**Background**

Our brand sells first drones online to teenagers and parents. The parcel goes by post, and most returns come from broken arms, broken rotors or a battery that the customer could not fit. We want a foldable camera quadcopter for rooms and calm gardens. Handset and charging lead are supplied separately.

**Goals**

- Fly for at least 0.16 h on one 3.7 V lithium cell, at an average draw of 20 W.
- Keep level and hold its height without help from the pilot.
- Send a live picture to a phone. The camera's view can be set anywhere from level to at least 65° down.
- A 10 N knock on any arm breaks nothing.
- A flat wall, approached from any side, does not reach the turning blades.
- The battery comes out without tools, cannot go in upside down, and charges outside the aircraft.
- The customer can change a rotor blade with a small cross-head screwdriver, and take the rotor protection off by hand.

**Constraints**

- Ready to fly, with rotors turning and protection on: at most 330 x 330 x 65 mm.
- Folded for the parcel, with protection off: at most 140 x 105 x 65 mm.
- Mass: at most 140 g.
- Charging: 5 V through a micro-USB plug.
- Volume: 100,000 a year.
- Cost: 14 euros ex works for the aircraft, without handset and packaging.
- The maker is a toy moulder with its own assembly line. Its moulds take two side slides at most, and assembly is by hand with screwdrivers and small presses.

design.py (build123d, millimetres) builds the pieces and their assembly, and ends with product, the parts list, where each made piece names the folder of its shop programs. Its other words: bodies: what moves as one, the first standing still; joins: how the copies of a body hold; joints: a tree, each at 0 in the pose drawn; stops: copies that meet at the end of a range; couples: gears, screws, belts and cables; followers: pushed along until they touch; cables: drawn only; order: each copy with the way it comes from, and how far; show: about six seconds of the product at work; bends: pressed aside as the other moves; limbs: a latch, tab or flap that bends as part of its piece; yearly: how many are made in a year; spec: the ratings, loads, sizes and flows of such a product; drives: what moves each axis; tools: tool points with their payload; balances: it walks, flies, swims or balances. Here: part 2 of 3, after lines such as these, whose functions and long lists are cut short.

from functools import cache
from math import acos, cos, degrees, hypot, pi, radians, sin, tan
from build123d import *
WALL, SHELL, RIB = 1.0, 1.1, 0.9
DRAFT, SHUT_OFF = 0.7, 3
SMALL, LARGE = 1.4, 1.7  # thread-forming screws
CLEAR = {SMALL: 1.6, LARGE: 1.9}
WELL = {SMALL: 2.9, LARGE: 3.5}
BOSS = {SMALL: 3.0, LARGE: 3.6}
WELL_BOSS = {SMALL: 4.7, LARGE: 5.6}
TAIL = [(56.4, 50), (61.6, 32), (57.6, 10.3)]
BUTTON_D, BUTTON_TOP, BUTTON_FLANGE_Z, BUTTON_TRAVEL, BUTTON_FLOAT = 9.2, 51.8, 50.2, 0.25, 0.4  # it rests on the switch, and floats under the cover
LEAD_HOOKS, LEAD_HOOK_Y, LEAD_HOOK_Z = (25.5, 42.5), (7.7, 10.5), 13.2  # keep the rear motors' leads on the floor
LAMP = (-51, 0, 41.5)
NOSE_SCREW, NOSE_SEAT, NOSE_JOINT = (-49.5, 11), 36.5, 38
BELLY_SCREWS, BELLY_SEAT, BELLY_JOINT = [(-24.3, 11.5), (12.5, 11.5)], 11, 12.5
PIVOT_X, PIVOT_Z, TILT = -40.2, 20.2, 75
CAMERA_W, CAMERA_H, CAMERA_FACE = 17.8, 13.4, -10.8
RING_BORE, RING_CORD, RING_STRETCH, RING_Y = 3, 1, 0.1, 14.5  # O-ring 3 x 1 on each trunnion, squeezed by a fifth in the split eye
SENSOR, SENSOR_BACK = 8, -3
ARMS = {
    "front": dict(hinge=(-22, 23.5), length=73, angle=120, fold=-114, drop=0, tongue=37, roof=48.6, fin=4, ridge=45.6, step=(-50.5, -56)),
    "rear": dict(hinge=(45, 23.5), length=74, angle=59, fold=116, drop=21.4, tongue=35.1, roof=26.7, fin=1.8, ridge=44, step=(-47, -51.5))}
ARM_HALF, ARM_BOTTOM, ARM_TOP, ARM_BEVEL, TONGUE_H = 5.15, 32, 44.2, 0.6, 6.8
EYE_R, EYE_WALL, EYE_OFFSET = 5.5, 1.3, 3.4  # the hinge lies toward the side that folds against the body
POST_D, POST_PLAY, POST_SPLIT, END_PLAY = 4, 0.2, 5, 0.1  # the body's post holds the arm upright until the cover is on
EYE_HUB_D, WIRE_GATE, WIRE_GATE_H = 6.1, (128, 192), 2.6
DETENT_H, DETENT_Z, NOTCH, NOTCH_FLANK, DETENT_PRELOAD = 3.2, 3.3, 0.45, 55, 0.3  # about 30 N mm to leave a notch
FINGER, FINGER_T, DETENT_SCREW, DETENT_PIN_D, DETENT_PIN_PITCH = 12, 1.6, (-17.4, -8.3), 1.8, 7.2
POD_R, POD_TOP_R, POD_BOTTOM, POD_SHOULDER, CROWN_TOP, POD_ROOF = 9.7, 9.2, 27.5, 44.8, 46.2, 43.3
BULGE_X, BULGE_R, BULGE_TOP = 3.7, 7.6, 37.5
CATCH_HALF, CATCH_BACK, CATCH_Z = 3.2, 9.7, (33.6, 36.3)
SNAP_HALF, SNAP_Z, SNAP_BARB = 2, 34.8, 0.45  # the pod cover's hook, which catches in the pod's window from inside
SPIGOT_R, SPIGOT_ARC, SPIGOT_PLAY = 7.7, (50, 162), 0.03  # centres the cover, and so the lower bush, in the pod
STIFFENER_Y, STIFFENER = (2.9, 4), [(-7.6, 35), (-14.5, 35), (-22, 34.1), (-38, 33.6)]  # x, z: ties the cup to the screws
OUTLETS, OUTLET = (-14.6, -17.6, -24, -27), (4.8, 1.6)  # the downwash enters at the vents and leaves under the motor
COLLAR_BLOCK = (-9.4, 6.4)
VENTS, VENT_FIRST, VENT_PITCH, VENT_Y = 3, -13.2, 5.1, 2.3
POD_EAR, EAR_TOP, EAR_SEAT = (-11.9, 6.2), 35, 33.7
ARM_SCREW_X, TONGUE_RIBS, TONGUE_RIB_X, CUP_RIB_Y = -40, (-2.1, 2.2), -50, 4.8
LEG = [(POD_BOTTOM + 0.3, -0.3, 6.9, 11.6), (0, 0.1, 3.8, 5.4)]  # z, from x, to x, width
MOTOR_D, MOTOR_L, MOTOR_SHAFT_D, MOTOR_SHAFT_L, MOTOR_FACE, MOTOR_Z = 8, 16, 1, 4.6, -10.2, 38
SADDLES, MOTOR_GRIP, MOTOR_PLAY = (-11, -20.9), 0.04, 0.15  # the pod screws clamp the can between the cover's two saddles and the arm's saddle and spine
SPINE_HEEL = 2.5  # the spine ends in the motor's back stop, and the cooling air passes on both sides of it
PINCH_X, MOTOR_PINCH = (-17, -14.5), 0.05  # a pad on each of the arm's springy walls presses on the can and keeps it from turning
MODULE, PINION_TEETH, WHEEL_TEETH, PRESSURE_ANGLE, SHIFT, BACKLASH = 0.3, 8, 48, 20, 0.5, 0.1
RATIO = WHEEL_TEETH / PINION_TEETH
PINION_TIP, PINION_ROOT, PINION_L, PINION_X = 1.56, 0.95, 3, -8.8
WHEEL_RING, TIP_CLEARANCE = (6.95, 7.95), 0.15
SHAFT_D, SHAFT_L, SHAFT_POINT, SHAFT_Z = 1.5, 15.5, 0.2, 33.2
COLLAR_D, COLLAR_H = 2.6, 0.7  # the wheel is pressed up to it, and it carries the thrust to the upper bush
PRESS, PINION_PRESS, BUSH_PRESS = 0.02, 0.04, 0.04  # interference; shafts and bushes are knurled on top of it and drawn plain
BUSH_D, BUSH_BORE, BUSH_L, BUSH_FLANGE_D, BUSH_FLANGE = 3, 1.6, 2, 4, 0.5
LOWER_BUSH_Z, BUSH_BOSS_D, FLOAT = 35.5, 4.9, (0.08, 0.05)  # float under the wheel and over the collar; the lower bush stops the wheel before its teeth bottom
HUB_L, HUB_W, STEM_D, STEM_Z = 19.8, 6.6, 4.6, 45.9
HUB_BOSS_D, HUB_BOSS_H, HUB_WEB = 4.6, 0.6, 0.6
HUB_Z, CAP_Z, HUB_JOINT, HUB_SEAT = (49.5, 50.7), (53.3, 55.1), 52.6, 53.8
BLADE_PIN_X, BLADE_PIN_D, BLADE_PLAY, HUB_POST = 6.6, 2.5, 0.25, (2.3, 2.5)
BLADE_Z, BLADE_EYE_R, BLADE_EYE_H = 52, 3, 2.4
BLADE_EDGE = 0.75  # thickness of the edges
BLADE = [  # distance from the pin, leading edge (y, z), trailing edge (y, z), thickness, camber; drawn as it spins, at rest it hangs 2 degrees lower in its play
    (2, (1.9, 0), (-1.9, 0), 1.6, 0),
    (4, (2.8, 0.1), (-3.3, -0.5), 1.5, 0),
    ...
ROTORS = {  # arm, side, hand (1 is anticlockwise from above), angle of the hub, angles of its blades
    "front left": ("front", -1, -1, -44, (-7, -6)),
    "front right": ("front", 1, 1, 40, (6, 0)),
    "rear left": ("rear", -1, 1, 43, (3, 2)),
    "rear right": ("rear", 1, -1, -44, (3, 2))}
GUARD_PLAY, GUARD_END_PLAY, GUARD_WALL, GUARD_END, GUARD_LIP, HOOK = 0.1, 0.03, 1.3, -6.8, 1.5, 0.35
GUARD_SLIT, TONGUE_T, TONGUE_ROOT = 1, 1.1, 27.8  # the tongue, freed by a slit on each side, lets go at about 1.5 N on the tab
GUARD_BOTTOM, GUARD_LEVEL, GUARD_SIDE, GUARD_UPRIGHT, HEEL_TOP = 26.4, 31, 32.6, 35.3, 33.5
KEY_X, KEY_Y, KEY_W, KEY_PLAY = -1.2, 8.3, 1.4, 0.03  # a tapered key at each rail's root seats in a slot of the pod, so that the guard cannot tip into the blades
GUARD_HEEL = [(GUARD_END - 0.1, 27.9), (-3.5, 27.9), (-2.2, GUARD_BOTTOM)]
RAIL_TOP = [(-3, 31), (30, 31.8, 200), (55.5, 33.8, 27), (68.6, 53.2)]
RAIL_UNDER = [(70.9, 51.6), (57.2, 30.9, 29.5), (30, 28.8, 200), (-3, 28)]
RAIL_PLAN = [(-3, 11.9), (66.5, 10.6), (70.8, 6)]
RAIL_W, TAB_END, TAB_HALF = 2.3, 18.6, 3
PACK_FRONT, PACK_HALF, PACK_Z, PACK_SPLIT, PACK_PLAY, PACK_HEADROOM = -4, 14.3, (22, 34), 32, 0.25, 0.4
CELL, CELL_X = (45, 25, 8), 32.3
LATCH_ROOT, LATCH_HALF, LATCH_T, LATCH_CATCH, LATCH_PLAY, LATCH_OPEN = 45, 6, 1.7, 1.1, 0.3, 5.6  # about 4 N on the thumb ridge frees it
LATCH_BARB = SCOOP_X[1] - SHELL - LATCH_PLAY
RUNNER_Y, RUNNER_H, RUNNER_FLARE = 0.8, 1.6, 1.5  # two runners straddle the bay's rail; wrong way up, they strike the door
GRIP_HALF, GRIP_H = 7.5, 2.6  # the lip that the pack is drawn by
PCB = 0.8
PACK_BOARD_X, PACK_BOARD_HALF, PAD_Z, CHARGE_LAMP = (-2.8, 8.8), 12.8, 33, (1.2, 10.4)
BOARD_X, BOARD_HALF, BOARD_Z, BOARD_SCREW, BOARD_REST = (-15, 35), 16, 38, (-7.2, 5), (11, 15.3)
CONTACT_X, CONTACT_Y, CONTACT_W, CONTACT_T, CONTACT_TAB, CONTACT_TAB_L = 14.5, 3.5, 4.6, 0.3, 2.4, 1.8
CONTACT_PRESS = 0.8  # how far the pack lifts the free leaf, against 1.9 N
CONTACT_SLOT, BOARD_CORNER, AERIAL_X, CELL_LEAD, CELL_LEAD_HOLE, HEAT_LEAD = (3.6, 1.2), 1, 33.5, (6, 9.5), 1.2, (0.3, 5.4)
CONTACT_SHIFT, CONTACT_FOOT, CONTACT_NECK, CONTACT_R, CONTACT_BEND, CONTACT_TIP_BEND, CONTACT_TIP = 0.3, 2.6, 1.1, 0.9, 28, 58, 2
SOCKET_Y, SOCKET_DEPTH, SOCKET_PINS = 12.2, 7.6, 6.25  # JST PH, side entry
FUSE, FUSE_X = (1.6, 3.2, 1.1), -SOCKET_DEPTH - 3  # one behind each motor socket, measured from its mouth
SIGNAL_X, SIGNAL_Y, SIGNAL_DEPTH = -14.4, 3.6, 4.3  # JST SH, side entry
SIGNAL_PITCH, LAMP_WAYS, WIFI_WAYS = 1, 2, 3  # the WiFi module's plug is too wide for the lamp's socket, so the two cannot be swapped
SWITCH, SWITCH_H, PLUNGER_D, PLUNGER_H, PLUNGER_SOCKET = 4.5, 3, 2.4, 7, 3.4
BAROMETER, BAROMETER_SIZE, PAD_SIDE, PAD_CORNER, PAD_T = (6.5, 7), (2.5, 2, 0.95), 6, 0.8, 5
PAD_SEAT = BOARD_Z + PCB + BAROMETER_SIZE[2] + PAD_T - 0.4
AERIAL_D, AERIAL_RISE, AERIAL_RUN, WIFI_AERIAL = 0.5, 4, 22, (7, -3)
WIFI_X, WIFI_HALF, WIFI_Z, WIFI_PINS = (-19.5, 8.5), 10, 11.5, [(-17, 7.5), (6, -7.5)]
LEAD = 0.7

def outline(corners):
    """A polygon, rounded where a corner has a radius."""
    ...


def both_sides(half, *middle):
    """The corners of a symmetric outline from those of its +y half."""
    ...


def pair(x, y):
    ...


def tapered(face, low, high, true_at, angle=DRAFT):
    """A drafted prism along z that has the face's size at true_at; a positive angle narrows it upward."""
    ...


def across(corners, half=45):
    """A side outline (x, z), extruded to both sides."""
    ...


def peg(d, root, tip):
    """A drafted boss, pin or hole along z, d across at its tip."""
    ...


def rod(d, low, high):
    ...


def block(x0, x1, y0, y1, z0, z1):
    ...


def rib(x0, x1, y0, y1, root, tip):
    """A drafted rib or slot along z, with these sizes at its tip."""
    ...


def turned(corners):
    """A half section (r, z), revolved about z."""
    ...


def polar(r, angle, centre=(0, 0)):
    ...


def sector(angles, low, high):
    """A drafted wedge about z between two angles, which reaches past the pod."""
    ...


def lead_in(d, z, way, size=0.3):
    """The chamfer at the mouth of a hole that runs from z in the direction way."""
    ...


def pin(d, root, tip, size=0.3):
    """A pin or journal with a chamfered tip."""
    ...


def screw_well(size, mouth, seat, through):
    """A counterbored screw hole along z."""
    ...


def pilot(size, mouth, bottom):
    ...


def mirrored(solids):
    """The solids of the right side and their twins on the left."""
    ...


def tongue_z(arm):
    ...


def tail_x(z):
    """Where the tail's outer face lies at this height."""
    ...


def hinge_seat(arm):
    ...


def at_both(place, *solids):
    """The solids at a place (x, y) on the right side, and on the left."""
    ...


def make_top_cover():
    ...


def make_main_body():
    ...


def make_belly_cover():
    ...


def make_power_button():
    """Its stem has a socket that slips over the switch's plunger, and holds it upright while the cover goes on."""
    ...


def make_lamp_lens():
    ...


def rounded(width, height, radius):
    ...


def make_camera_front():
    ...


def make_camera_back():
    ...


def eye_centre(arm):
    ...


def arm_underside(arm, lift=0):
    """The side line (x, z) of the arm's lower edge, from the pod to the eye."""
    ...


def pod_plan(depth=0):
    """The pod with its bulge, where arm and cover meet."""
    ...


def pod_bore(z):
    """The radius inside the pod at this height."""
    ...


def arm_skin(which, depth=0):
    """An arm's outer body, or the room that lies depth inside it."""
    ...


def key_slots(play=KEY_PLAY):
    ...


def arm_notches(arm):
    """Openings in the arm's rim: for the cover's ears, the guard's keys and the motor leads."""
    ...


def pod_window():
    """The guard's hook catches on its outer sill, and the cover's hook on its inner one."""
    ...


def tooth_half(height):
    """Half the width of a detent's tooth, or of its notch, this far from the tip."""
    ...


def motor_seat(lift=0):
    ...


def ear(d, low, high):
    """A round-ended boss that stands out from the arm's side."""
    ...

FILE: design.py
@cache
def make_arm(which):
    """The front right or the rear left arm: a channel open below, with the gear pod and the hinge eye."""
    arm = ARMS[which]
    centre, low, top = eye_centre(arm), arm["tongue"], arm["tongue"] + TONGUE_H
    back, rim = MOTOR_FACE - MOTOR_L - MOTOR_PLAY, ARM_HALF - WALL / 2
    pad = outline([(x, MOTOR_D / 2 - MOTOR_PINCH) for x in PINCH_X] + [(x, rim) for x in PINCH_X[::-1]])
    with BuildPart() as fittings:  # motor cradle, screw boss, the tongue's ribs and the eye's hub
        add(rib(SADDLES[0] - RIB / 2, SADDLES[0] + RIB / 2, -rim, rim, 46, MOTOR_Z + 1.8))
        add([rib(*span, -RIB / 2, RIB / 2, 46, MOTOR_Z + 2.3) for span in ((back - SPINE_HEEL, SADDLES[1] + RIB / 2), (SADDLES[0], MOTOR_FACE + 1.4))])
        add(motor_seat(), mode=Mode.SUBTRACT)
        add(mirrored([tapered(pad, MOTOR_Z - 1, 46, MOTOR_Z, -DRAFT)]))
        add([rib(centre[0] - 3 * (y > 0), TONGUE_RIB_X, y - RIB / 2, y + RIB / 2, 46, low + WALL + 0.1) for y in TONGUE_RIBS])
        add([Pos(ARM_SCREW_X, 0) * peg(BOSS[SMALL], 46, EAR_TOP), Pos(*centre) * peg(EYE_HUB_D, 46, low)])
        add(arm_skin(which, WALL / 2), mode=Mode.INTERSECT)
    with BuildPart() as part:
        add(arm_skin(which))
        add(arm_skin(which, WALL), mode=Mode.SUBTRACT)
        add([across([*arm_underside(arm), (-95, 20), (25, 20)]), *arm_notches(arm), pod_window()], mode=Mode.SUBTRACT)
        add(fittings.part)
        add(mirrored([ear(BOSS[SMALL], EAR_TOP, 41.4)]))
        with Locations(*pair(*POD_EAR), (ARM_SCREW_X, 0)):
            add(pilot(SMALL, EAR_TOP, EAR_SEAT + 6), mode=Mode.SUBTRACT)
        add([rod(BUSH_D - BUSH_PRESS, POD_ROOF - 1, 48), lead_in(BUSH_D - BUSH_PRESS, POD_ROOF, 1, 0.2)], mode=Mode.SUBTRACT)
        with Locations(centre):  # the bore on the hinge posts
            bore = POST_D + POST_PLAY
            add([peg(bore, low - 0.1, low + POST_SPLIT), peg(bore, top + 0.1, low + POST_SPLIT), lead_in(bore, top, -1), lead_in(bore, low, 1, 0.2)], mode=Mode.SUBTRACT)
        way = 1 if arm["fold"] < 0 else -1
        opened = way * (270 - arm["angle"])
        for angle in (opened, opened + abs(arm["fold"])):  # detent notches
            notch = outline(both_sides([(EYE_R - NOTCH, tooth_half(0)), (EYE_R + 0.3, tooth_half(NOTCH + 0.3))]))
            add(Pos(*centre) * Rot(0, 0, angle) * tapered(notch, low - 1, top + 1, low + DETENT_Z, -DRAFT), mode=Mode.SUBTRACT)
        with BuildSketch(Plane.XY.offset(CROWN_TOP - 0.55)):  # dimples in the crown
            with Locations(*pair(*polar(6, 140))):
                Circle(0.6)
        extrude(amount=1, mode=Mode.SUBTRACT)
        with BuildSketch(Plane.XY.offset(42.2)):  # vents over the motor
            with Locations(*[p for k in range(VENTS) for p in pair(VENT_FIRST - k * VENT_PITCH, VENT_Y)]):
                SlotOverall(3.1, 2.1)
        extrude(amount=4, mode=Mode.SUBTRACT)
    return part.part


def make_front_right_arm():
    with BuildPart() as arm:
        add(make_arm("front"))
    return arm.part


def make_front_left_arm():
    with BuildPart() as arm:
        add(make_arm("front"))
        mirror(about=Plane.XZ, mode=Mode.REPLACE)
    return arm.part


def make_rear_left_arm():
    with BuildPart() as arm:
        add(make_arm("rear"))
    return arm.part


def make_rear_right_arm():
    with BuildPart() as arm:
        add(make_arm("rear"))
        mirror(about=Plane.XZ, mode=Mode.REPLACE)
    return arm.part


def cover_wells():
    return [Pos(*at) * s for at in (*pair(*POD_EAR), (ARM_SCREW_X, 0)) for s in screw_well(SMALL, ARM_BOTTOM - 1, EAR_SEAT, EAR_TOP + 1)]


def snap_window():
    """The opening in the cup's floor through which the underside of the cover's hook is moulded."""
    back = pod_bore(SNAP_Z) - 0.05
    return turned([(back - 0.1, POD_BOTTOM - 1), (back + 1.2, POD_BOTTOM - 1), (back + 1, SNAP_Z + 0.02), (back, SNAP_Z + 0.02)]) & rib(0, 12, -SNAP_HALF - 0.15, SNAP_HALF + 0.15, POD_BOTTOM - 2, SNAP_Z + 1)


@cache
def make_pod_cover(which):
    """The cup under the gear pod, with the strip that closes the arm's channel and carries the motor's lower saddles."""
    arm = ARMS[which]
    half, floor = ARM_HALF - WALL - 0.1, POD_BOTTOM + WALL
    with BuildPart() as strip:
        add(across(arm_underside(arm) + arm_underside(arm, WALL)[::-1], half))
        add(block(-arm["length"] + 2.4, COLLAR_BLOCK[0] + 0.7, -9, 9, 20, 50), mode=Mode.INTERSECT)
        add(at_both(eye_centre(arm), rod(EYE_HUB_D + 0.4, 20, 50)), mode=Mode.SUBTRACT)  # its tip holds the leads up beside the hinge
    with BuildPart() as cradle:
        add([rib(x - RIB / 2, x + RIB / 2, -STIFFENER_Y[1] + 0.1, STIFFENER_Y[1] - 0.1, ARM_BOTTOM + 0.5, MOTOR_Z - 2.5) for x in SADDLES])
        add(motor_seat(MOTOR_GRIP), mode=Mode.SUBTRACT)
        side = [*STIFFENER, (STIFFENER[-1][0], ARM_BOTTOM), (STIFFENER[0][0], ARM_BOTTOM)]
        add(mirrored([Pos(0, sum(STIFFENER_Y) / 2) * across(side, (STIFFENER_Y[1] - STIFFENER_Y[0]) / 2)]))
    root, rim, fit, barb = floor - 0.3, POD_R - WALL / 2, pod_bore(EAR_TOP - 0.3) - SPIGOT_PLAY, pod_bore(SNAP_Z) + SNAP_BARB
    spigot = [(SPIGOT_R - 0.1, root), (rim, root), (rim, ARM_BOTTOM), (pod_bore(ARM_BOTTOM) - SPIGOT_PLAY, ARM_BOTTOM), (fit, EAR_TOP - 0.3), (fit - 0.3, EAR_TOP), (SPIGOT_R, EAR_TOP)]
    hook = [(SPIGOT_R - 0.25, root), (barb, root), (barb, SNAP_Z + 0.3), (barb - 0.7, CATCH_Z[1] - 0.2), (SPIGOT_R - 0.05, CATCH_Z[1] - 0.2)]
    with BuildPart() as cover:
        add(tapered(pod_plan(), POD_BOTTOM, ARM_BOTTOM, ARM_BOTTOM, -DRAFT))
        add(tapered(outline(both_sides([(COLLAR_BLOCK[0], COLLAR_BLOCK[1], 0.6), (-5, COLLAR_BLOCK[1])])), POD_BOTTOM, ARM_BOTTOM, ARM_BOTTOM, -DRAFT))
        chamfer(cover.faces().sort_by(Axis.Z)[0].edges(), 0.4)
        if which == "front":  # the leg, cored from both ends
            loft([Pos((x0 + x1) / 2, 0, z) * rounded(x1 - x0, width, 0.4 * (x1 - x0)) for z, x0, x1, width in LEG], ruled=True)
            fillet(cover.faces().sort_by(Axis.Z)[0].edges(), 0.6)
            loft([Pos(4.2, 0, floor + 0.1) * rounded(3.3, 7.6, 1.6), Pos(3.25, 0, 9) * rounded(1, 3.6, 0.45)], ruled=True, mode=Mode.SUBTRACT)
            loft([Pos(2.05, 0, -0.1) * rounded(1.5, 2.9, 0.7), Pos(2.05, 0, 7.8) * rounded(1.2, 2.6, 0.55)], ruled=True, mode=Mode.SUBTRACT)
        else:  # the short foot
            add(turned([(0, floor), (2.7, floor), (1.7, arm["drop"], 0.6), (0, arm["drop"])]))
        add(tapered(pod_plan(WALL + 0.05), floor, ARM_BOTTOM + 1, ARM_BOTTOM, -DRAFT), mode=Mode.SUBTRACT)
        if which == "front":  # ribs that carry the leg's root to the cup's wall
            ribs = [rib(-RIB / 2, RIB / 2, -12, 12, floor - 0.3, floor + 2.5), *mirrored([rib(0, 12, CUP_RIB_Y - RIB / 2, CUP_RIB_Y + RIB / 2, floor - 0.3, floor + 2.5)])]
            add([s & tapered(pod_plan(WALL / 2), POD_BOTTOM, ARM_BOTTOM, ARM_BOTTOM, -DRAFT) for s in ribs])
        add([strip.part, *mirrored([ear(WELL_BOSS[SMALL], ARM_BOTTOM, EAR_TOP)])])
        add(mirrored([turned(spigot) & sector(SPIGOT_ARC, root - 1, EAR_TOP + 1), rib(KEY_X - KEY_W / 2 - WALL, KEY_X + KEY_W / 2 + WALL, KEY_Y - 1.2, KEY_Y - 0.3, root, GUARD_SIDE + WALL)]))
        add([cradle.part, turned(hook) & rib(0, 12, -SNAP_HALF, SNAP_HALF, root - 1, CATCH_Z[1])])
        add([peg(BUSH_BOSS_D, floor - 0.5, LOWER_BUSH_Z), Pos(ARM_SCREW_X, 0) * peg(WELL_BOSS[SMALL], ARM_BOTTOM + 0.5, EAR_TOP)])
        seat = LOWER_BUSH_Z - BUSH_L - 0.6
        add([rod(BUSH_D - BUSH_PRESS, seat, LOWER_BUSH_Z + 1), lead_in(BUSH_D - BUSH_PRESS, LOWER_BUSH_Z, -1, 0.2), peg(2.4, seat + 0.1, floor if which == "front" else floor - 3)], mode=Mode.SUBTRACT)
        add([*cover_wells(), *key_slots(), snap_window()], mode=Mode.SUBTRACT)
        with BuildSketch(Plane.XY.offset(ARM_BOTTOM)):
            with Locations(*[(x, 0) for x in OUTLETS]):
                SlotOverall(*OUTLET, rotation=90)
        extrude(amount=WALL, mode=Mode.SUBTRACT)
    return cover.part


def make_front_pod_cover():
    return make_pod_cover("front")


def make_rear_pod_cover():
    return make_pod_cover("rear")


def make_detent():
    """A spring finger on two pins, drawn unbent, whose tooth presses into the eye's notches."""
    (x, y), face, tip = DETENT_SCREW, -EYE_R - 0.3, -EYE_R + NOTCH + DETENT_PRELOAD
    back, end, heel, foot = face - FINGER_T, 2 * x + FINGER - 0.3, y + 2, y - 2
    tooth = [(tooth_half(tip - face), face), (tooth_half(0), tip), (-tooth_half(0), tip), (-tooth_half(tip - face), face)]
    with BuildPart() as detent:
        with BuildSketch():
            add(outline([(-FINGER - 2, face), (-FINGER - 4, heel), (end, heel, 1.2), (end, foot, 1.2), (-FINGER, foot, 1.5), (-FINGER, back, 0.5), (1.3, back, 0.4), (1.3, face), *tooth]))
            with Locations(DETENT_SCREW):
                Circle(CLEAR[SMALL] / 2, mode=Mode.SUBTRACT)
            with Locations((x + DETENT_PIN_PITCH / 2, y)):
                Circle(DETENT_PIN_D / 2 + 0.03, mode=Mode.SUBTRACT)
            with Locations((x - DETENT_PIN_PITCH / 2, y)):
                SlotOverall(DETENT_PIN_D + 0.4, DETENT_PIN_D + 0.06, mode=Mode.SUBTRACT)
        extrude(amount=DETENT_H / 2, both=True)
    return detent.part


TONGUE_X = BULGE_X + BULGE_R + GUARD_PLAY


def guard_plan(depth):
    return pod_plan(-GUARD_PLAY - depth)


def guard_slits():
    return mirrored([rib(8, TAB_END + 1, TAB_HALF, TAB_HALF + GUARD_SLIT, GUARD_UPRIGHT + 2, TONGUE_ROOT)])


def tongue_room(high):
    """The gap in the collar that the tongue stands in; the lip runs on past it."""
    return block(6, TAB_END + 1, -TAB_HALF - 0.2, TAB_HALF + 0.2, GUARD_BOTTOM - 1, high) - Pos(BULGE_X, 0) * rod(2 * (BULGE_R - HOOK - 0.3), 20, 40)


def make_guard():
    """A collar that is pushed up round the pod, on its two keys, until its hook catches; two rails rise from it to a crossbar."""
    (x0, y0), (x1, y1), (x2, y2) = RAIL_PLAN
    low, level, top = GUARD_BOTTOM, GUARD_LEVEL, RAIL_TOP[-1][1]
    windows = []
    for z, shift, narrow in ((top + 1, -2.6, 0.25), (low, 24.9, -0.25)):
        inner = [(x0 - 1, y0 - RAIL_W - narrow), (x1 - 2.6 + shift, y1 - RAIL_W - narrow - 0.019 * shift), (x2 - 4.4 + shift, y2 - 0.4 - narrow - 0.019 * shift)]
        windows.append(Pos(0, 0, z) * outline(both_sides(inner)))
    with BuildPart() as rails:
        add(across([*RAIL_TOP, (x2 + 1, top), *RAIL_UNDER]))
        add(tapered(outline(both_sides([(x0 + 0.3, y0, 1), (x1, y1), (x2, y2)])), low, top + 1, top, -DRAFT), mode=Mode.INTERSECT)
        loft(windows, ruled=True, mode=Mode.SUBTRACT)
    with BuildPart() as collar:
        add([tapered(guard_plan(GUARD_WALL), low, level, level, -DRAFT), tapered(guard_plan(GUARD_WALL), level, GUARD_UPRIGHT, level)])
        add(across([*GUARD_HEEL, (20, low), (20, GUARD_UPRIGHT), (9, GUARD_UPRIGHT), (6.5, GUARD_SIDE - 0.2), (-0.5, GUARD_SIDE, 6), (-3.2, HEEL_TOP), (GUARD_END, HEEL_TOP, 0.6)]), mode=Mode.INTERSECT)
    catch, barb, under, outer = CATCH_Z[0] + GUARD_END_PLAY, BULGE_X + BULGE_R - HOOK, GUARD_UPRIGHT - 1.4, TONGUE_X + TONGUE_T
    tab = [(TAB_END, under), (TAB_END, GUARD_UPRIGHT + 0.6, 0.4), (TAB_END - 1.2, GUARD_UPRIGHT + 0.6, 0.4), (TAB_END - 1.2, GUARD_UPRIGHT)]
    tongue = [(TONGUE_X + 0.08, low), (outer, low), (outer + 0.08, under), *tab, (TONGUE_X + 0.1, GUARD_UPRIGHT), (barb, catch + 0.35), (barb, catch), (TONGUE_X, catch)]
    with BuildPart() as key:
        add(rib(KEY_X - KEY_W / 2, KEY_X + KEY_W / 2, KEY_Y, POD_R + 0.7, low + 0.5, GUARD_SIDE - 0.1))
        chamfer(key.faces().sort_by(Axis.Z)[-1].edges(), 0.3)
    with BuildPart() as guard:
        add([collar.part, rails.part])
        add([tapered(guard_plan(0), POD_BOTTOM - GUARD_END_PLAY, GUARD_UPRIGHT + 1, level, -DRAFT), rod(2 * (POD_R - GUARD_LIP), low - 1, level), tongue_room(GUARD_UPRIGHT + 1)], mode=Mode.SUBTRACT)
        add([across(tongue, TAB_HALF + 0.2), block(TONGUE_X + 0.08, outer, -TAB_HALF - GUARD_SLIT, TAB_HALF + GUARD_SLIT, low, TONGUE_ROOT), *mirrored([key.part])])
        add(guard_slits(), mode=Mode.SUBTRACT)
        with BuildSketch(Plane.XY.offset(GUARD_UPRIGHT)):  # arrow on the thumb tab
            with Locations((TAB_END - 4.4, 0)):
                RegularPolygon(2.2, 3)
        extrude(amount=0.25)
    return guard.part


# ---- Drive
BASE_R = MODULE * PINION_TEETH / 2 * cos(radians(PRESSURE_ANGLE))


def half_tooth(r):
    """Half the angle, in radians, that a pinion tooth takes at radius r."""
    involute = lambda a: tan(a) - a
    alpha = radians(PRESSURE_ANGLE)
    return (pi / 2 + 2 * SHIFT * tan(alpha)) / PINION_TEETH + involute(alpha) - involute(acos(min(BASE_R / r, 1)))


def make_pinion():
    radii = (BASE_R, (BASE_R + PINION_TIP) / 2, PINION_TIP)
    flank = [polar(r, degrees(half_tooth(r))) for r in radii]
    foot = polar(PINION_ROOT - 0.1, degrees(half_tooth(BASE_R)))
    with BuildSketch() as tooth:
        with BuildLine():
            Polyline((foot[0], 0), foot, flank[0])
            ThreePointArc(*flank)
            Line(flank[-1], (flank[-1][0], 0))
            mirror(about=Plane.XZ)
        make_face()
    with BuildPart() as pinion:
        with BuildSketch():
            Circle(PINION_ROOT)
            with PolarLocations(0, PINION_TEETH):
                add(tooth.sketch)
        extrude(amount=PINION_L)
        add([rod(MOTOR_SHAFT_D - PINION_PRESS, 0, PINION_L), lead_in(MOTOR_SHAFT_D - PINION_PRESS, 0, 1, 0.1)], mode=Mode.SUBTRACT)
    return pinion.part


WHEEL_Z = MOTOR_Z + PINION_TIP + TIP_CLEARANCE
COLLAR_Z = POD_ROOF - BUSH_FLANGE - FLOAT[1] - COLLAR_H


def make_crown_wheel():
    """Face teeth point down; at each radius their section is the rack that suits the pinion there."""
    sections = []
    for ring in (WHEEL_RING[0], sum(WHEEL_RING) / 2, WHEEL_RING[1]):
        r = ring / RATIO
        thick, slope = 2 * pi * ring / WHEEL_TEETH - 2 * r * half_tooth(r) - BACKLASH, tan(acos(BASE_R / r))
        side = [(thick / 2 + (h - r) * slope, MOTOR_Z + h) for h in (PINION_ROOT + TIP_CLEARANCE, PINION_TIP + TIP_CLEARANCE + 0.05)]
        sections.append(Wire.make_polygon([(ring, *p) for p in side + [(-y, z) for y, z in side[::-1]]]))
    low, high = LOWER_BUSH_Z + BUSH_FLANGE + FLOAT[0], COLLAR_Z
    with BuildPart() as wheel:
        add(turned([(0, low), (1.7, low), (1.8, WHEEL_Z), (WHEEL_RING[1] + 0.1, WHEEL_Z), (WHEEL_RING[1] + 0.1, WHEEL_Z + WALL), (1.8, WHEEL_Z + WALL), (1.7, high), (0, high)]))
        with PolarLocations(0, WHEEL_TEETH):
            add(Solid.make_loft(sections))
        with PolarLocations(4.1, 6):
            add(rod(2.4, low, high), mode=Mode.SUBTRACT)
        add([rod(SHAFT_D - PRESS, low, high), lead_in(SHAFT_D - PRESS, high, -1, 0.2)], mode=Mode.SUBTRACT)
    return wheel.part


def make_rotor_shaft():
    """Knurled where the wheel and the hub sit."""
    with BuildPart() as shaft:
        Cylinder(SHAFT_D / 2, SHAFT_L, align=(Align.CENTER, Align.CENTER, Align.MIN))
        chamfer(shaft.edges().filter_by(GeomType.CIRCLE), SHAFT_POINT)
        add(rod(COLLAR_D, COLLAR_Z - SHAFT_Z, COLLAR_Z + COLLAR_H - SHAFT_Z))
    return shaft.part


def make_bush():
    """Origin on the flange's seating face."""
    r = BUSH_D / 2
    with BuildPart() as bush:
        add(turned([(BUSH_BORE / 2, BUSH_FLANGE), (BUSH_BORE / 2, -BUSH_L), (r - 0.2, -BUSH_L), (r, 0.3 - BUSH_L), (r, 0), (BUSH_FLANGE_D / 2, 0), (BUSH_FLANGE_D / 2, BUSH_FLANGE)]))
    return bush.part

# ---- Propellers
def make_hub():
    low, high = HUB_Z
    with BuildPart() as hub:
        with BuildSketch(Plane.XY.offset(low)):
            SlotOverall(HUB_L, HUB_W)
        extrude(amount=high - low)
        chamfer(hub.faces().sort_by(Axis.Z)[0].edges(), 0.3)
        add(peg(STEM_D, low + 0.2, STEM_Z))
        with GridLocations(2 * BLADE_PIN_X, 0, 2, 1):
            add(pin(HUB_BOSS_D, low + 0.2, low - HUB_BOSS_H, 0.45))
        add(peg(BOSS[SMALL] + 0.3, high - 0.2, HUB_JOINT))
        with GridLocations(2 * BLADE_PIN_X, 0, 2, 1):
            add(pin(BLADE_PIN_D, high, CAP_Z[0] + 0.3, 0.2))
        with GridLocations(2 * HUB_POST[0], 2 * HUB_POST[1], 2, 2):  # posts that keep the blades free, and stop them when folded
            add(peg(1.3, high - 0.2, CAP_Z[0]))
        add([rod(SHAFT_D - PRESS, STEM_Z, SHAFT_Z + SHAFT_L), lead_in(SHAFT_D - PRESS, STEM_Z, 1, 0.2), *pilot(SMALL, HUB_JOINT, SHAFT_Z + SHAFT_L + HUB_WEB)], mode=Mode.SUBTRACT)  # the shaft's end seats on a web
    return hub.part


def make_hub_cap():
    low, high = CAP_Z
    with BuildPart() as cap:
        with BuildSketch(Plane.XY.offset(low)):
            SlotOverall(HUB_L, HUB_W)
        extrude(amount=high - low)
        fillet(cap.faces().sort_by(Axis.Z)[-1].edges(), 0.4)
        with BuildSketch(Plane.XY.offset(high)):  # pockets between the rim, the spine and the cross ribs
            SlotOverall(HUB_L - 2 * RIB, HUB_W - 2 * RIB)
            Rectangle(HUB_L, RIB, mode=Mode.SUBTRACT)
            with GridLocations(BLADE_PIN_X - 0.4, 0, 3, 1):
                Rectangle(RIB, HUB_W, mode=Mode.SUBTRACT)
            Circle(WELL[SMALL] / 2 + 0.8, mode=Mode.SUBTRACT)
        extrude(amount=-0.5, mode=Mode.SUBTRACT)
        add(peg(WELL_BOSS[SMALL], low + 0.2, HUB_JOINT))
        with GridLocations(2 * BLADE_PIN_X, 0, 2, 1):
            add(rod(BLADE_PIN_D + 0.15, low - 1, low + 0.4), mode=Mode.SUBTRACT)
        add(screw_well(SMALL, high + 1, HUB_SEAT, HUB_JOINT - 1), mode=Mode.SUBTRACT)
    return cap.part


def blade_arc(row, lift, swell):
    """Three points (y, z) of an arc across the blade, lift above its edges and swell above its camber line."""
    _, (y0, z0), (y1, z1), _, camber = row
    return [(y0, z0 + lift), ((y0 + y1) / 2, (z0 + z1) / 2 + camber + swell), (y1, z1 + lift)]


@cache
def make_blade_a():
    """For an anticlockwise rotor; origin on the pin's axis."""
    sections = []
    for row in BLADE:
        upper, lower = blade_arc(row, BLADE_EDGE / 2, row[3] / 2), blade_arc(row, -BLADE_EDGE / 2, -row[3] / 2)
        with BuildSketch(Plane.YZ.offset(row[0])) as section:
            with BuildLine():
                add(Edge.make_spline([Vector(*p) for p in upper], parameters=[0, 0.5, 1]))
                Line(upper[-1], lower[-1])
                add(Edge.make_spline([Vector(*p) for p in lower[::-1]], parameters=[0, 0.5, 1]))
                Line(lower[0], upper[0])
            make_face()
        sections.append(section.sketch.face())
    with BuildPart() as blade:
        loft(sections)
        with BuildSketch():  # the eye and its tapered pad
            Circle(BLADE_EYE_R)
            add(outline([polar(BLADE_EYE_R - 0.1, -75), (8, -1.7, 1.7), (8, 1.7, 1.7), polar(BLADE_EYE_R - 0.1, 75)]))
        extrude(amount=BLADE_EYE_H / 2, both=True)
        add([rod(BLADE_PIN_D + BLADE_PLAY, -2, 2), lead_in(BLADE_PIN_D + BLADE_PLAY, -BLADE_EYE_H / 2, 1, 0.2)], mode=Mode.SUBTRACT)
    return blade.part


def make_blade_b():
    with BuildPart() as blade:
        add(make_blade_a())
        mirror(about=Plane.XZ, mode=Mode.REPLACE)
    return blade.part


# ---- Battery
USB_HALF, USB_H = 4.1, 3.1  # micro USB socket
PACK_WALL = 0.95


def pack_outline(depth=0):
    return outline(both_sides([(PACK_FRONT + depth, PACK_HALF - depth, 1.6 - depth), (70, PACK_HALF - depth)]))


def pack_skin(way, depth=0):
    """The pack's lower (way = -1) or upper (1) body, flush with the tail, or the room inside."""
    far = PACK_Z[way > 0] - way * depth
    near = PACK_SPLIT - way * depth
    with BuildPart() as skin:
        add(tapered(pack_outline(depth), min(far, near), max(far, near), PACK_SPLIT, way * DRAFT))
        add(across([(-10, 10), (-10, 50), *[(x - 1.04 * depth, z) for x, z in TAIL]]), mode=Mode.INTERSECT)
    return skin.part


def usb_notch():
    """Tray and lid both clear the charging socket and its flared mouth."""
    return block(PACK_FRONT - 1, PACK_FRONT + 2, -USB_HALF, USB_HALF, PAD_Z - PCB - USB_H, PAD_Z + 0.5)


def tray_notches():
    """The socket's notch, and the latch's, whose sill stops the thumb."""
    return [usb_notch(), block(59, 64, -LATCH_HALF - 1, LATCH_HALF + 1, PACK_Z[1] - LATCH_T - 1.6, PACK_SPLIT + 1)]


def make_battery_tray():
    floor, ledge = PACK_Z[0] + PACK_WALL, PAD_Z - PCB
    with BuildPart() as tray:
        add(pack_skin(-1))
        chamfer(tray.faces().sort_by(Axis.Z)[0].edges(), 0.4)
        add(pack_skin(-1, PACK_WALL), mode=Mode.SUBTRACT)
        add(mirrored([rib(x, x + RIB, PACK_BOARD_HALF - 1.2, PACK_HALF - PACK_WALL - 0.2, floor - 0.3, ledge) for x in (PACK_BOARD_X[0] + 1, PACK_BOARD_X[1] - 2)]))
        add(mirrored([block(x, x + RIB, PACK_HALF - PACK_WALL - 0.3, PACK_HALF - 0.5, floor - 0.3, PACK_SPLIT) for x in (PACK_BOARD_X[0] + 1, PACK_BOARD_X[1] - 2)]))
        add(rib(CELL_X + CELL[0] / 2 + 0.4, CELL_X + CELL[0] / 2 + 0.4 + RIB, -9, 9, floor - 0.3, floor + 3))
        nose, tail = PACK_FRONT + 0.6, tail_x(PACK_Z[0] - GRIP_H)
        flank = [(nose, RUNNER_Y + RUNNER_FLARE), (nose + 5.5, RUNNER_Y), (tail - 0.5, RUNNER_Y)]
        runner = Solid.extrude(Pos(0, 0, floor - 0.3) * outline(flank + [(x, y + WALL) for x, y in flank[::-1]]), (0, 0, PACK_Z[0] - RUNNER_H - floor + 0.3))
        add([*mirrored([runner]), rib(tail - 1.3, tail - 0.1, -GRIP_HALF, GRIP_HALF, floor - 0.3, PACK_Z[0] - GRIP_H)])
        add([*tray_notches(), Pos(*CHARGE_LAMP) * rod(2.5, PACK_Z[0] - 1, floor + 0.1)], mode=Mode.SUBTRACT)
        with BuildSketch(Plane.XY.offset(floor + 0.1)):  # vents under the charger
            with Locations(*pair(sum(PACK_BOARD_X) / 2, 6)), GridLocations(0, 3, 1, 2):
                SlotOverall(9, 1.8)
        extrude(amount=-2 * PACK_WALL, mode=Mode.SUBTRACT)
    return tray.part


def pad_window():
    """Bares the protection board's two pads."""
    return block(PACK_FRONT - 1, PACK_BOARD_X[1] - 1.5, -CONTACT_Y - 2.8, CONTACT_Y + 2.8, PAD_Z, PACK_Z[1] + 1)


def make_battery_lid():
    under, top = PAD_Z, PACK_Z[1]
    edge = PACK_HALF - PACK_WALL - 0.1
    with BuildPart() as lid:
        add(pack_skin(1))
        add(pack_skin(1, WALL), mode=Mode.SUBTRACT)
        front, back, low = PACK_BOARD_X[0] - 0.03, PACK_BOARD_X[1] + 0.03, PACK_SPLIT - 0.8
        add(mirrored([block(back + 0.5, 56, edge - RIB, edge, low, under)]))  # locates in the tray
        add(across([(back, under), (back, PACK_SPLIT), (back + 0.3, low + 0.4), (back + 1.2, low + 0.4), (back + 1.2, under)], edge - 0.3))  # takes the charging plug's push on the board
        add(at_both((0, PACK_BOARD_HALF - 3), across([(front - 0.5, under), (front - 0.5, PACK_SPLIT), (front - 0.15, PACK_SPLIT), (front, PACK_SPLIT + 0.3), (front, under)], 1.5)))  # and its pull
        add([pad_window(), usb_notch(), block(LATCH_ROOT, 64, -LATCH_HALF - 1, LATCH_HALF + 1, PACK_SPLIT - 1, top + 1)], mode=Mode.SUBTRACT)
        barb = [(LATCH_BARB, top), (LATCH_BARB, top + LATCH_CATCH), (LATCH_BARB - 0.6, top + LATCH_CATCH), (LATCH_BARB - 3.2, top)]
        end = tail_x(top + 1.2)
        thumb = [(end, top - LATCH_T), (end, top + 1.2, 0.4), (end - 1.2, top + 1.2, 0.4), (end - 1.2, top)]
        beam = [(LATCH_ROOT - 7, under), (LATCH_ROOT - 6, top - LATCH_T), (LATCH_ROOT, top - LATCH_T), (LATCH_ROOT, under)]
        add([across(beam, edge - 0.3), across([(LATCH_ROOT - 1, top), (LATCH_ROOT - 1, top - LATCH_T), *thumb, *barb], LATCH_HALF)])  # the latch springs from a cross beam
        with BuildSketch(Plane.XY.offset(top)):  # vents
            with Locations((CELL_X - 5, 0)), GridLocations(8, 13, 3, 2):
                Circle(2)
        extrude(amount=-2 * WALL, mode=Mode.SUBTRACT)
    return lid.part


def make_cell():
    with BuildPart() as cell:
        Box(*CELL, align=(Align.CENTER, Align.CENTER, Align.MIN))
        fillet(cell.edges().filter_by(Axis.X), 2)
    return cell.part


def make_protection_board():
    """Its parts face down in the pack, and its two pads up."""
    with BuildPart() as board:
        with BuildSketch():
            RectangleRounded(PACK_BOARD_X[1] - PACK_BOARD_X[0], 2 * PACK_BOARD_HALF, BOARD_CORNER)
            with Locations(*pair(CELL_LEAD[0] - sum(PACK_BOARD_X) / 2, CELL_LEAD[1])):
                Circle(CELL_LEAD_HOLE / 2, mode=Mode.SUBTRACT)
        extrude(amount=PCB)
    return board.part


# ---- Flight board and what it carries
MOTOR_SOCKETS = {  # x of the mouth, y, and the way that the mouth faces along x
    name: (BOARD_X[arm == "rear"], side * SOCKET_Y, 1 if arm == "rear" else -1) for name, (arm, side, *_) in ROTORS.items()}
BOARD_TOP = BOARD_Z + PCB


def make_flight_board():
    with BuildPart() as board:
        with BuildSketch():
            with Locations((sum(BOARD_X) / 2, 0)):
                RectangleRounded(BOARD_X[1] - BOARD_X[0], 2 * BOARD_HALF, BOARD_CORNER)
            with Locations(*pair(*BOARD_SCREW)):
                Circle(CLEAR[SMALL] / 2, mode=Mode.SUBTRACT)
            with Locations(*pair(CONTACT_X, CONTACT_Y)):
                SlotOverall(*CONTACT_SLOT, rotation=90, mode=Mode.SUBTRACT)
            with Locations(*[(x - way * SOCKET_PINS, y) for x, y, way in MOTOR_SOCKETS.values()]), GridLocations(0, 2, 1, 2):
                Circle(0.375, mode=Mode.SUBTRACT)
        extrude(amount=PCB)
    return board.part


def contact_leaf():
    """The length of a battery contact's leaf, from its knee to its nose."""
    bends = 2 * (CONTACT_R + CONTACT_T / 2) * (1 - cos(radians(CONTACT_BEND)))
    return (BOARD_Z - PAD_Z + CONTACT_PRESS - CONTACT_T - bends) / sin(radians(CONTACT_BEND))


def make_battery_contact():
    """Its foot is soldered flat under the board, which sets the leaf's angle and bears its force; the tab anchors the heel. Origin under the board, in the slot's middle."""
    r = CONTACT_R + CONTACT_T / 2
    with BuildPart() as contact:
        with BuildSketch(Plane.XZ):
            with BuildLine():
                tab = Line((CONTACT_SHIFT, CONTACT_TAB_L), (CONTACT_SHIFT, CONTACT_R))
                heel = JernArc(tab @ 1, tab % 1, r, -90)
                foot = PolarLine(heel @ 1, CONTACT_FOOT, direction=heel % 1)
                knee = JernArc(foot @ 1, foot % 1, r, CONTACT_BEND)
                leaf = PolarLine(knee @ 1, contact_leaf(), direction=knee % 1)
                nose = JernArc(leaf @ 1, leaf % 1, r, -CONTACT_TIP_BEND)
                PolarLine(nose @ 1, CONTACT_TIP, direction=nose % 1)
            trace(line_width=CONTACT_T)
        extrude(amount=CONTACT_W / 2, both=True)
        add(mirrored([block(-CONTACT_NECK, 1, CONTACT_TAB / 2, CONTACT_W, -1, 3)]), mode=Mode.SUBTRACT)
    return contact.part


def make_barometer_pad():
    """Open-cell foam. Its taped face is stuck to a seat in the top cover; its bare face lies on the sensor, whose port breathes through it."""
    with BuildPart() as pad:
        with BuildSketch():
            RectangleRounded(PAD_SIDE, PAD_SIDE, PAD_CORNER)
        extrude(amount=PAD_T)
    return pad.part


# ---- Bought parts
def make_screw(d, length):
    """Pan head with a cross recess, thread-forming."""
    head, high = 1.9 * d, 0.83 * d
    with BuildPart() as screw:
        add(turned([(0, -length), (0.1 * d, -length), (d / 2, 0.8 * d - length), (d / 2, 0), (head / 2, 0), (head / 2, 0.48 * d), (0.35 * head, high), (0, high)]))
        with Locations((0, 0, high)), PolarLocations(0, 2, 0, 180):
            Box(d, 0.22 * d, 0.9 * d, mode=Mode.SUBTRACT)
    return screw.part


def make_motor():
    """Coreless motor 8 x 16; the shaft points to +z from the front face."""
    with BuildPart() as motor:
        add(rod(MOTOR_D, -MOTOR_L, 0))
        chamfer(motor.edges().filter_by(GeomType.CIRCLE), 0.25)
        add(rod(MOTOR_SHAFT_D + 0.04, 2 - MOTOR_L, 0), mode=Mode.SUBTRACT)
    return motor.part


def make_motor_shaft():
    with BuildPart() as shaft:
        add(rod(MOTOR_SHAFT_D, 2.05 - MOTOR_L, MOTOR_SHAFT_L))
    return shaft.part


def make_motor_socket():
    """JST S2B-PH-K; the mouth is at x = 0 and faces +x."""
    with BuildPart() as socket:
        add(block(-SOCKET_DEPTH, 0, -2.95, 2.95, 0, 4.8))
        add([block(-5, 0, -2.4, 2.4, 0.6, 4.2), block(-3.5, 0, -0.6, 0.6, 4, 5)], mode=Mode.SUBTRACT)
        add(mirrored([block(-SOCKET_PINS - 0.25, -SOCKET_PINS + 0.25, 0.75, 1.25, -2.6, 0)]))
    return socket.part


def make_motor_plug():
    """JST PHR-2, keyed by a rib."""
    with BuildPart() as plug:
        add([block(-5, 1.9, -2.4 - PRESS, 2.4 + PRESS, 0.6, 4.2), block(0.1, 1.9, -2.9, 2.9, 0.6, 4.2), block(-3.4, 0.1, -0.5, 0.5, 4.2, 4.7)])
    return plug.part


def make_signal_socket(ways):
    """JST SM02B-SRSS or SM03B-SRSS; the mouth is at x = 0 and faces +x."""
    half = (ways + 1) * SIGNAL_PITCH / 2
    with BuildPart() as socket:
        add(block(-SIGNAL_DEPTH, 0, -half - 0.5, half + 0.5, 0, 2.9))
        add(block(-3, 0, -half, half, 0.7, 2.5), mode=Mode.SUBTRACT)
    return socket.part


def make_signal_plug(ways):
    """JST SHR-02V or SHR-03V."""
    half = (ways + 1) * SIGNAL_PITCH / 2
    with BuildPart() as plug:
        add([block(-3, 0.1, -half - PRESS, half + PRESS, 0.7, 2.5), block(0.1, 2, -half - 0.5, half + 0.5, 0.1, 2.9)])
    return plug.part


def make_switch():
    with BuildPart() as switch:
        add(block(-SWITCH / 2, SWITCH / 2, -SWITCH / 2, SWITCH / 2, 0, SWITCH_H))
        add(rod(PLUNGER_D + 0.1, 1.2 - BUTTON_TRAVEL, SWITCH_H), mode=Mode.SUBTRACT)
    return switch.part


def make_switch_plunger():
    with BuildPart() as plunger:
        add(rod(PLUNGER_D, 1.2, PLUNGER_H))
    return plunger.part


def make_barometer():
    with BuildPart() as barometer:
        Box(*BAROMETER_SIZE, align=(Align.CENTER, Align.CENTER, Align.MIN))
    return barometer.part


def make_fuse():
    with BuildPart() as fuse:
        Box(*FUSE, align=(Align.CENTER, Align.CENTER, Align.MIN))
    return fuse.part


def make_aerial():
    """A quarter-wave wire, up from its pad and along +x."""
    with BuildPart() as aerial:
        with BuildLine(Plane.XZ) as path:
            FilletPolyline((0, 0), (0, AERIAL_RISE), (AERIAL_RUN, AERIAL_RISE), radius=4 * AERIAL_D)
        with BuildSketch():
            Circle(AERIAL_D / 2)
        sweep(path=path.wire())
    return aerial.part


def make_lamp():
    with BuildPart() as lamp:
        add([turned([(0, 0), (1.9, 0), (1.9, 1), (1.5, 1), (1.5, 5.16, 1.45), (0, 5.16)]), *[block(x, x + 0.5, -0.25, 0.25, -4, 0) for x in (-1.5, 1)]])
    return lamp.part


def make_camera_sensor():
    """Sensor with its lens, which looks along +z; origin on the tilt axis."""
    back, seat = -SENSOR_BACK, -CAMERA_FACE - 2 * SHELL
    with BuildPart() as sensor:
        add(block(-SENSOR / 2, SENSOR / 2, -SENSOR / 2, SENSOR / 2, back, back + 2.6))
        add(turned([(0, back + 1), (3.3, back + 1), (3.3, seat), (2.15, seat), (2.15, seat + 1.3), (0.9, seat + 1.3), (0.7, seat + 1), (0, seat + 1.2)]))
    return sensor.part


def make_friction_ring():
    with BuildPart() as ring:
        Torus((RING_BORE + RING_CORD) / 2, RING_CORD / 2)
    return ring.part


def make_wifi_module():
    x0, x1 = WIFI_X
    with BuildPart() as module:
        add([block(x0, x1, -WIFI_HALF, WIFI_HALF, 0, PCB), block(x0 + 9, x1 - 5, -6, 6, PCB, PCB + 1.8), block(x0 + 0.5, x0 + 4, -4.5, 4.5, PCB, PCB + 1.2)])
        with Locations(*WIFI_PINS):
            add(rod(1.6, 0, PCB), mode=Mode.SUBTRACT)
    return module.part


# ---- Places
def arm_place(name):
    arm, side = ARMS[ROTORS[name][0]], ROTORS[name][1]
    way = 1 if arm["fold"] < 0 else -1
    x, y = polar(EYE_OFFSET, arm["angle"] + 90 * way, polar(arm["length"], arm["angle"], arm["hinge"]))
    return Location((x, side * y, -arm["drop"]), (0, 0, side * arm["angle"]))


def hub_place(name):
    return Location(arm_place(name).position, (0, 0, ROTORS[name][3]))


def blade_place(name, k):
    return hub_place(name) * Rot(0, 0, 180 * k) * Location((BLADE_PIN_X, 0, BLADE_Z), (0, 0, ROTORS[name][4][k]))


def hinge_at(name, lift=0, shift=(0, 0)):
    arm, side = ARMS[ROTORS[name][0]], ROTORS[name][1]
    return (arm["hinge"][0] + shift[0], side * (arm["hinge"][1] + shift[1]), tongue_z(arm) + lift)


UP = Rot(180, 0, 0)
CAMERA = Pos(PIVOT_X, 0, PIVOT_Z)
MOTOR = Location((MOTOR_FACE, 0, MOTOR_Z), (0, 90, 0))
PINION = Location((PINION_X, 0, MOTOR_Z), (0, 90, 0)) * Rot(0, 0, 180 / PINION_TEETH)
SOCKET_PLACES = [Location((x, y, BOARD_TOP), (0, 0, 0 if way > 0 else 180)) for x, y, way in MOTOR_SOCKETS.values()]
LAMP_SOCKET, WIFI_SOCKET = [Location((SIGNAL_X, y, BOARD_TOP), (0, 0, 180)) for y in (-SIGNAL_Y, SIGNAL_Y)]
BLADES = [(name, k) for hand in (1, -1) for name in ROTORS if ROTORS[name][2] == hand for k in (0, 1)]

if __name__ == "__main__":
    front_cover, rear_cover, detent, guard = make_front_pod_cover(), make_rear_pod_cover(), make_detent(), make_guard()
    motor, motor_shaft, pinion, wheel, shaft, bush = make_motor(), make_motor_shaft(), make_pinion(), make_crown_wheel(), make_rotor_shaft(), make_bush()
    hub, cap, blade_a, blade_b, contact, aerial = make_hub(), make_hub_cap(), make_blade_a(), make_blade_b(), make_battery_contact(), make_aerial()
    socket, plug, fuse = make_motor_socket(), make_motor_plug(), make_fuse()
    friction_ring = make_friction_ring()
    short_screw, pod_screw, detent_screw, shell_screw, hinge_screw = make_screw(SMALL, 4), make_screw(SMALL, 5), make_screw(SMALL, 6), make_screw(LARGE, 6), make_screw(LARGE, 10)
    assembly = Compound(children=[
        Location() * make_main_body(),  # Main body-1
        Location() * make_top_cover(),  # Top cover-1
        Location() * make_belly_cover(),  # Belly cover-1
        Location() * make_power_button(),  # Power button-1
        Location() * make_lamp_lens(),  # Lamp lens-1
        Location(LAMP, (0, -90, 0)) * Rot(0, 0, 90) * make_lamp(),  # Lamp-1
        CAMERA * make_camera_front(),  # Camera front-1
        CAMERA * make_camera_back(),  # Camera back-1
        CAMERA * Rot(0, -90, 0) * make_camera_sensor(),  # Camera sensor-1
        *[Location((x, y, PIVOT_Z), (90, 0, 0)) * friction_ring for x, y in pair(PIVOT_X, RING_Y)],  # Friction ring
        Pos(0, 0, WIFI_Z) * make_wifi_module(),  # WiFi module-1
        arm_place("front left") * make_front_left_arm(),  # Front left arm-1
        arm_place("front right") * make_front_right_arm(),  # Front right arm-1
        arm_place("rear left") * make_rear_left_arm(),  # Rear left arm-1
        arm_place("rear right") * make_rear_right_arm(),  # Rear right arm-1
        *[arm_place(n) * front_cover for n in ROTORS if "front" in n],  # Front pod cover
        *[arm_place(n) * rear_cover for n in ROTORS if "rear" in n],  # Rear pod cover
        *[Location(hinge_at(n, DETENT_Z + DETENT_H / 2), (180 * ("left" in n), 0, 0)) * detent for n in ROTORS],  # Detent
        *[arm_place(n) * guard for n in ROTORS],  # Guard
        *[arm_place(n) * MOTOR * motor for n in ROTORS],  # Motor
        *[arm_place(n) * MOTOR * motor_shaft for n in ROTORS],  # Motor shaft
        *[arm_place(n) * PINION * pinion for n in ROTORS],  # Pinion
        *[arm_place(n) * wheel for n in ROTORS],  # Crown wheel
        *[arm_place(n) * Pos(0, 0, SHAFT_Z) * shaft for n in ROTORS],  # Rotor shaft
        *[arm_place(n) * at * bush for at in (Pos(0, 0, POD_ROOF) * UP, Pos(0, 0, LOWER_BUSH_Z)) for n in ROTORS],  # Bush
        *[hub_place(n) * hub for n in ROTORS],  # Hub
        *[hub_place(n) * cap for n in ROTORS],  # Hub cap
        *[blade_place(n, k) * blade_a for n, k in BLADES[:4]],  # Blade A
        *[blade_place(n, k) * blade_b for n, k in BLADES[4:]],  # Blade B
        Pos(0, 0, BOARD_Z) * make_flight_board(),  # Flight board-1
        Pos(0, 0, BOARD_TOP) * make_switch(),  # Switch-1
        Pos(0, 0, BOARD_TOP) * make_switch_plunger(),  # Switch plunger-1
        Pos(*BAROMETER, BOARD_TOP) * make_barometer(),  # Barometer-1
        Pos(*BAROMETER, PAD_SEAT - PAD_T) * make_barometer_pad(),  # Barometer pad-1
        Pos(AERIAL_X, 0, BOARD_TOP) * aerial,  # Aerial-1
        Location((*WIFI_AERIAL, WIFI_Z + PCB), (0, 0, 180)) * aerial,  # Aerial-2
        *[Pos(x, y, BOARD_Z) * contact for x, y in pair(CONTACT_X, CONTACT_Y)],  # Battery contact
        *[at * socket for at in SOCKET_PLACES],  # Motor socket
        *[at * plug for at in SOCKET_PLACES],  # Motor plug
        *[at * Pos(FUSE_X, 0, 0) * fuse for at in SOCKET_PLACES],  # Fuse
        WIFI_SOCKET * make_signal_socket(WIFI_WAYS),  # Signal socket-1
        WIFI_SOCKET * make_signal_plug(WIFI_WAYS),  # Signal plug-1
        LAMP_SOCKET * make_signal_socket(LAMP_WAYS),  # Lamp socket-1
        LAMP_SOCKET * make_signal_plug(LAMP_WAYS),  # Lamp plug-1
        Location() * make_battery_tray(),  # Battery tray-1
        Location() * make_battery_lid(),  # Battery lid-1
        Pos(CELL_X, 0, PACK_Z[0] + PACK_WALL) * make_cell(),  # Cell-1
        Pos(sum(PACK_BOARD_X) / 2, 0, PAD_Z) * UP * make_protection_board(),  # Protection board-1
        *[hub_place(n) * Pos(0, 0, HUB_SEAT) * short_screw for n in ROTORS],  # Hub screw
        *[Pos(x, y, BOARD_TOP) * short_screw for x, y in pair(*BOARD_SCREW)],  # Board screw
        *[arm_place(n) * Pos(x, y, EAR_SEAT) * UP * pod_screw for n in ROTORS for x, y in (*pair(*POD_EAR), (ARM_SCREW_X, 0))],  # Pod screw
        *[Pos(*hinge_at(n, DETENT_Z + DETENT_H, DETENT_SCREW)) * detent_screw for n in ROTORS],  # Detent screw
        *[Pos(*hinge_at(n)[:2], hinge_seat(ARMS[ROTORS[n][0]])) * UP * hinge_screw for n in ROTORS],  # Hinge screw
        *[Pos(x, y, NOSE_SEAT) * UP * shell_screw for x, y in pair(*NOSE_SCREW)],  # Nose screw
        *[Pos(x, y, BELLY_SEAT) * UP * shell_screw for at in BELLY_SCREWS for x, y in pair(*at)],  # Belly screw
    ])


# ---- Product
def spot(place, x=0, y=0, z=0):
    return [round(v, 3) for v in (place * Pos(x, y, z)).position]


def lead(d, finish, points):
    """A cable through points (body, [x, y, z]); it heads from each point's neighbour to the other."""
    ends = [points[0], *points, points[-1]]
    ways = [(Vector(*b[1]) - Vector(*a[1])).normalized() for a, b in zip(ends, ends[2:])]
    return {"d": d, "finish": finish, "through": [[body, list(at), [round(v, 3) for v in way]] for (body, at), way in zip(points, ways)]}


def motor_lead(name, k):
    """From the motor along the arm, round the hinge post and through a slack loop to its plug.
    A rear lead runs forward under the floor's hooks, rises behind the duct wall and comes back over the board, so that it never lies in the battery bay.
    The plus lead (red or white) ends on the socket's pin 1, which is the inner pin for a clockwise rotor and the outer pin for an anticlockwise one."""
    which, side, hand = ROTORS[name][:3]
    arm, place, rise = ARMS[which], arm_place(name), 0.8 * k
    flip = side if which == "front" else -side
    low, centre, rear = arm["tongue"] + 1.1 + rise, eye_centre(arm), MOTOR_FACE - MOTOR_L
    inside = [(rear, 1, MOTOR_Z - 0.4 + rise), (rear - 2, 1.1, MOTOR_Z - 0.4 + rise), (ARM_SCREW_X + 4, 2.8, MOTOR_Z + rise), (ARM_SCREW_X - 2, 2.6, MOTOR_Z + 0.5 + rise),
              (TONGUE_RIB_X + 1, 0.6, arm["tongue"] + 2.4 + rise), (-58, 0.2, arm["tongue"] + 2.4 + rise), (centre[0] + 4, 0.3, low + 0.5), (*polar(3.62, 90, centre), low + 0.3), (*polar(3.65, 122, centre), low), (*polar(5.9, 170, centre), low)]
    x, y, way = MOTOR_SOCKETS[name]
    y, z = abs(y) + 1 - 2 * k, BOARD_TOP + 2.4
    if which == "front":
        loop = [(-18.2, 16, 37.6 + rise), (-20, 13.6, 36.6 + rise), (-24.5, y, 36.4 + rise), (-27.4 - rise, y, 38.8), (-24.5, y, z + rise), (-20, y, z)]
    else:
        hooked = (LEAD_HOOK_Y[1] - 0.7 - rise, LEAD_HOOK_Z - 0.8)
        loop = [(41.6, 16.2, 14.4 + rise), (44.4, 14.5, 13.6 + rise), (46.9 + rise, 12.1, 12.8), *[(x, *hooked) for x in (LEAD_HOOKS[1] + 2, LEAD_HOOKS[1] - 2, LEAD_HOOKS[0] + 2, LEAD_HOOKS[0] - 1.5)],
                (21.6 - rise, 10.8, 13.8), (21.3 - rise, 13.8, 17.4), (20 - rise / 2, 16.4, 19.3 + rise), (17, 17, 20.4 + rise), (13.2 + rise, 16.9, 24.5), (13.2 + rise, 17, 37), (15 + rise, 16.8, 41.8),
                (21, y + 1, z + 3.8), (29, y, z + 4.4), (38, y, z + 4.4), (40.2, y, z + 2.2), (38.2, y, z)]
    points = [(f"{name} arm", spot(place, u, flip * v, w)) for u, v, w in inside] + [("frame", [a, side * b, c]) for a, b, c in [*loop, (x + 1.9 * way, y, z)]]
    return lead(LEAD, (("blue", "red"), ("white", "black"))[hand > 0][k] + " plastic", points)


def cell_lead(d, finish, x, y):
    """From the cell's end, in a quarter circle up to the protection board."""
    start, board = CELL_X - CELL[0] / 2, PAD_Z - PCB
    return {"d": d, "finish": finish, "through": [["battery", [start, y, board - min(start - x, 5)], [-1, 0, 0]], ["battery", [x, y, board], [0, 0, 1]]]}


def in_frame(*points):
    return [("frame", list(p)) for p in points]


NUMBERS = {name: k + 1 for k, name in enumerate(ROTORS)}
ARM_COPY = {name: f"{name.capitalize()} arm-1" for name in ROTORS}
COVER_COPY = {name: f"{name.split()[0].capitalize()} pod cover-{(k - 1) % 2 + 1}" for name, k in NUMBERS.items()}
BLADE_COPY = {blade: f"Blade {'AB'[k // 4]}-{k % 4 + 1}" for k, blade in enumerate(BLADES)}
DOWN, ABOVE = [0, 0, -1], [0, 0, 1]
PACK = ["Battery tray-1", "Battery lid-1", "Cell-1", "Protection board-1"]


def numbered(piece, count, first=1):
    return [f"{piece}-{k}" for k in range(first, first + count)]


def put(copies, way=None, travel=20):
    step = {"put": [copies] if isinstance(copies, str) else copies}
    return {**step, "from": way, "travel": travel} if way else step


bodies = {"frame": ["Main body-1"], "camera": ["Camera front-1", "Camera back-1", "Camera sensor-1", *numbered("Friction ring", 2)], "battery": PACK, "button": ["Power button-1"], "plunger": ["Switch plunger-1"]}
# The pack's lid is cemented to the tray and clamped until it has set; the cell's and the pad's glue is adhesive tape; a plug's press is its friction lock
joins = [["Camera back-1", "Camera front-1", "glue"], ["Lamp-1", "Main body-1", "glue"], ["Battery lid-1", "Battery tray-1", "glue"], ["Cell-1", "Battery tray-1", "glue"],
         ["Barometer pad-1", "Top cover-1", "glue"], ["Aerial-2", "WiFi module-1", "solder"],
         *[[c, "Flight board-1", "solder"] for c in ["Switch-1", "Barometer-1", "Aerial-1", "Signal socket-1", "Lamp socket-1"] + numbered("Battery contact", 2) + numbered("Motor socket", 4) + numbered("Fuse", 4)],
         *[[f"{kind} plug-{k + 1}", f"{kind} socket-{k + 1}", "press"] for kind, count in (("Motor", 4), ("Signal", 1), ("Lamp", 1)) for k in range(count)]]

joints = [
    {"name": "camera tilt", "type": "hinge", "on": "frame", "moves": "camera", "at": [PIVOT_X, 0, PIVOT_Z], "axis": [0, -1, 0], "range": [0, TILT], "holds_by": ["Friction ring-1", "Belly cover-1"]},
    {"name": "battery", "type": "slide", "on": "frame", "moves": "battery", "at": [CELL_X, 0, sum(PACK_Z) / 2], "axis": [1, 0, 0], "range": [0, 66], "comes_out": True, "after": {"latch": LATCH_OPEN},
     "holds_by": ["Battery lid-1", "Top cover-1"]},
    {"name": "power button", "type": "slide", "on": "frame", "moves": "button", "at": [0, 0, BUTTON_TOP], "axis": DOWN, "range": [-BUTTON_FLOAT, BUTTON_TRAVEL], "holds_by": ["Switch plunger-1", "Switch-1"]},
    {"name": "switch", "type": "slide", "on": "frame", "moves": "plunger", "at": [0, 0, BOARD_TOP + SWITCH_H], "axis": DOWN, "range": [0, BUTTON_TRAVEL]}]
stops = [{"joint": "camera tilt", "at": 0, "between": ["Camera back-1", "Belly cover-1"]}, {"joint": "camera tilt", "at": TILT, "between": ["Camera back-1", "Main body-1"]}]
limbs = [{"name": "latch", "of": "Battery lid-1", "box": [[LATCH_ROOT + 0.5, -LATCH_HALF - 0.5, PACK_SPLIT], [TAIL[1][0] + 1, LATCH_HALF + 0.5, PACK_Z[1] + 2]],
          "at": [LATCH_ROOT, 0, PACK_Z[1] - LATCH_T / 2], "axis": [0, 1, 0], "range": [0, LATCH_OPEN]}]
couples, drives, arm_steps = [], [], []
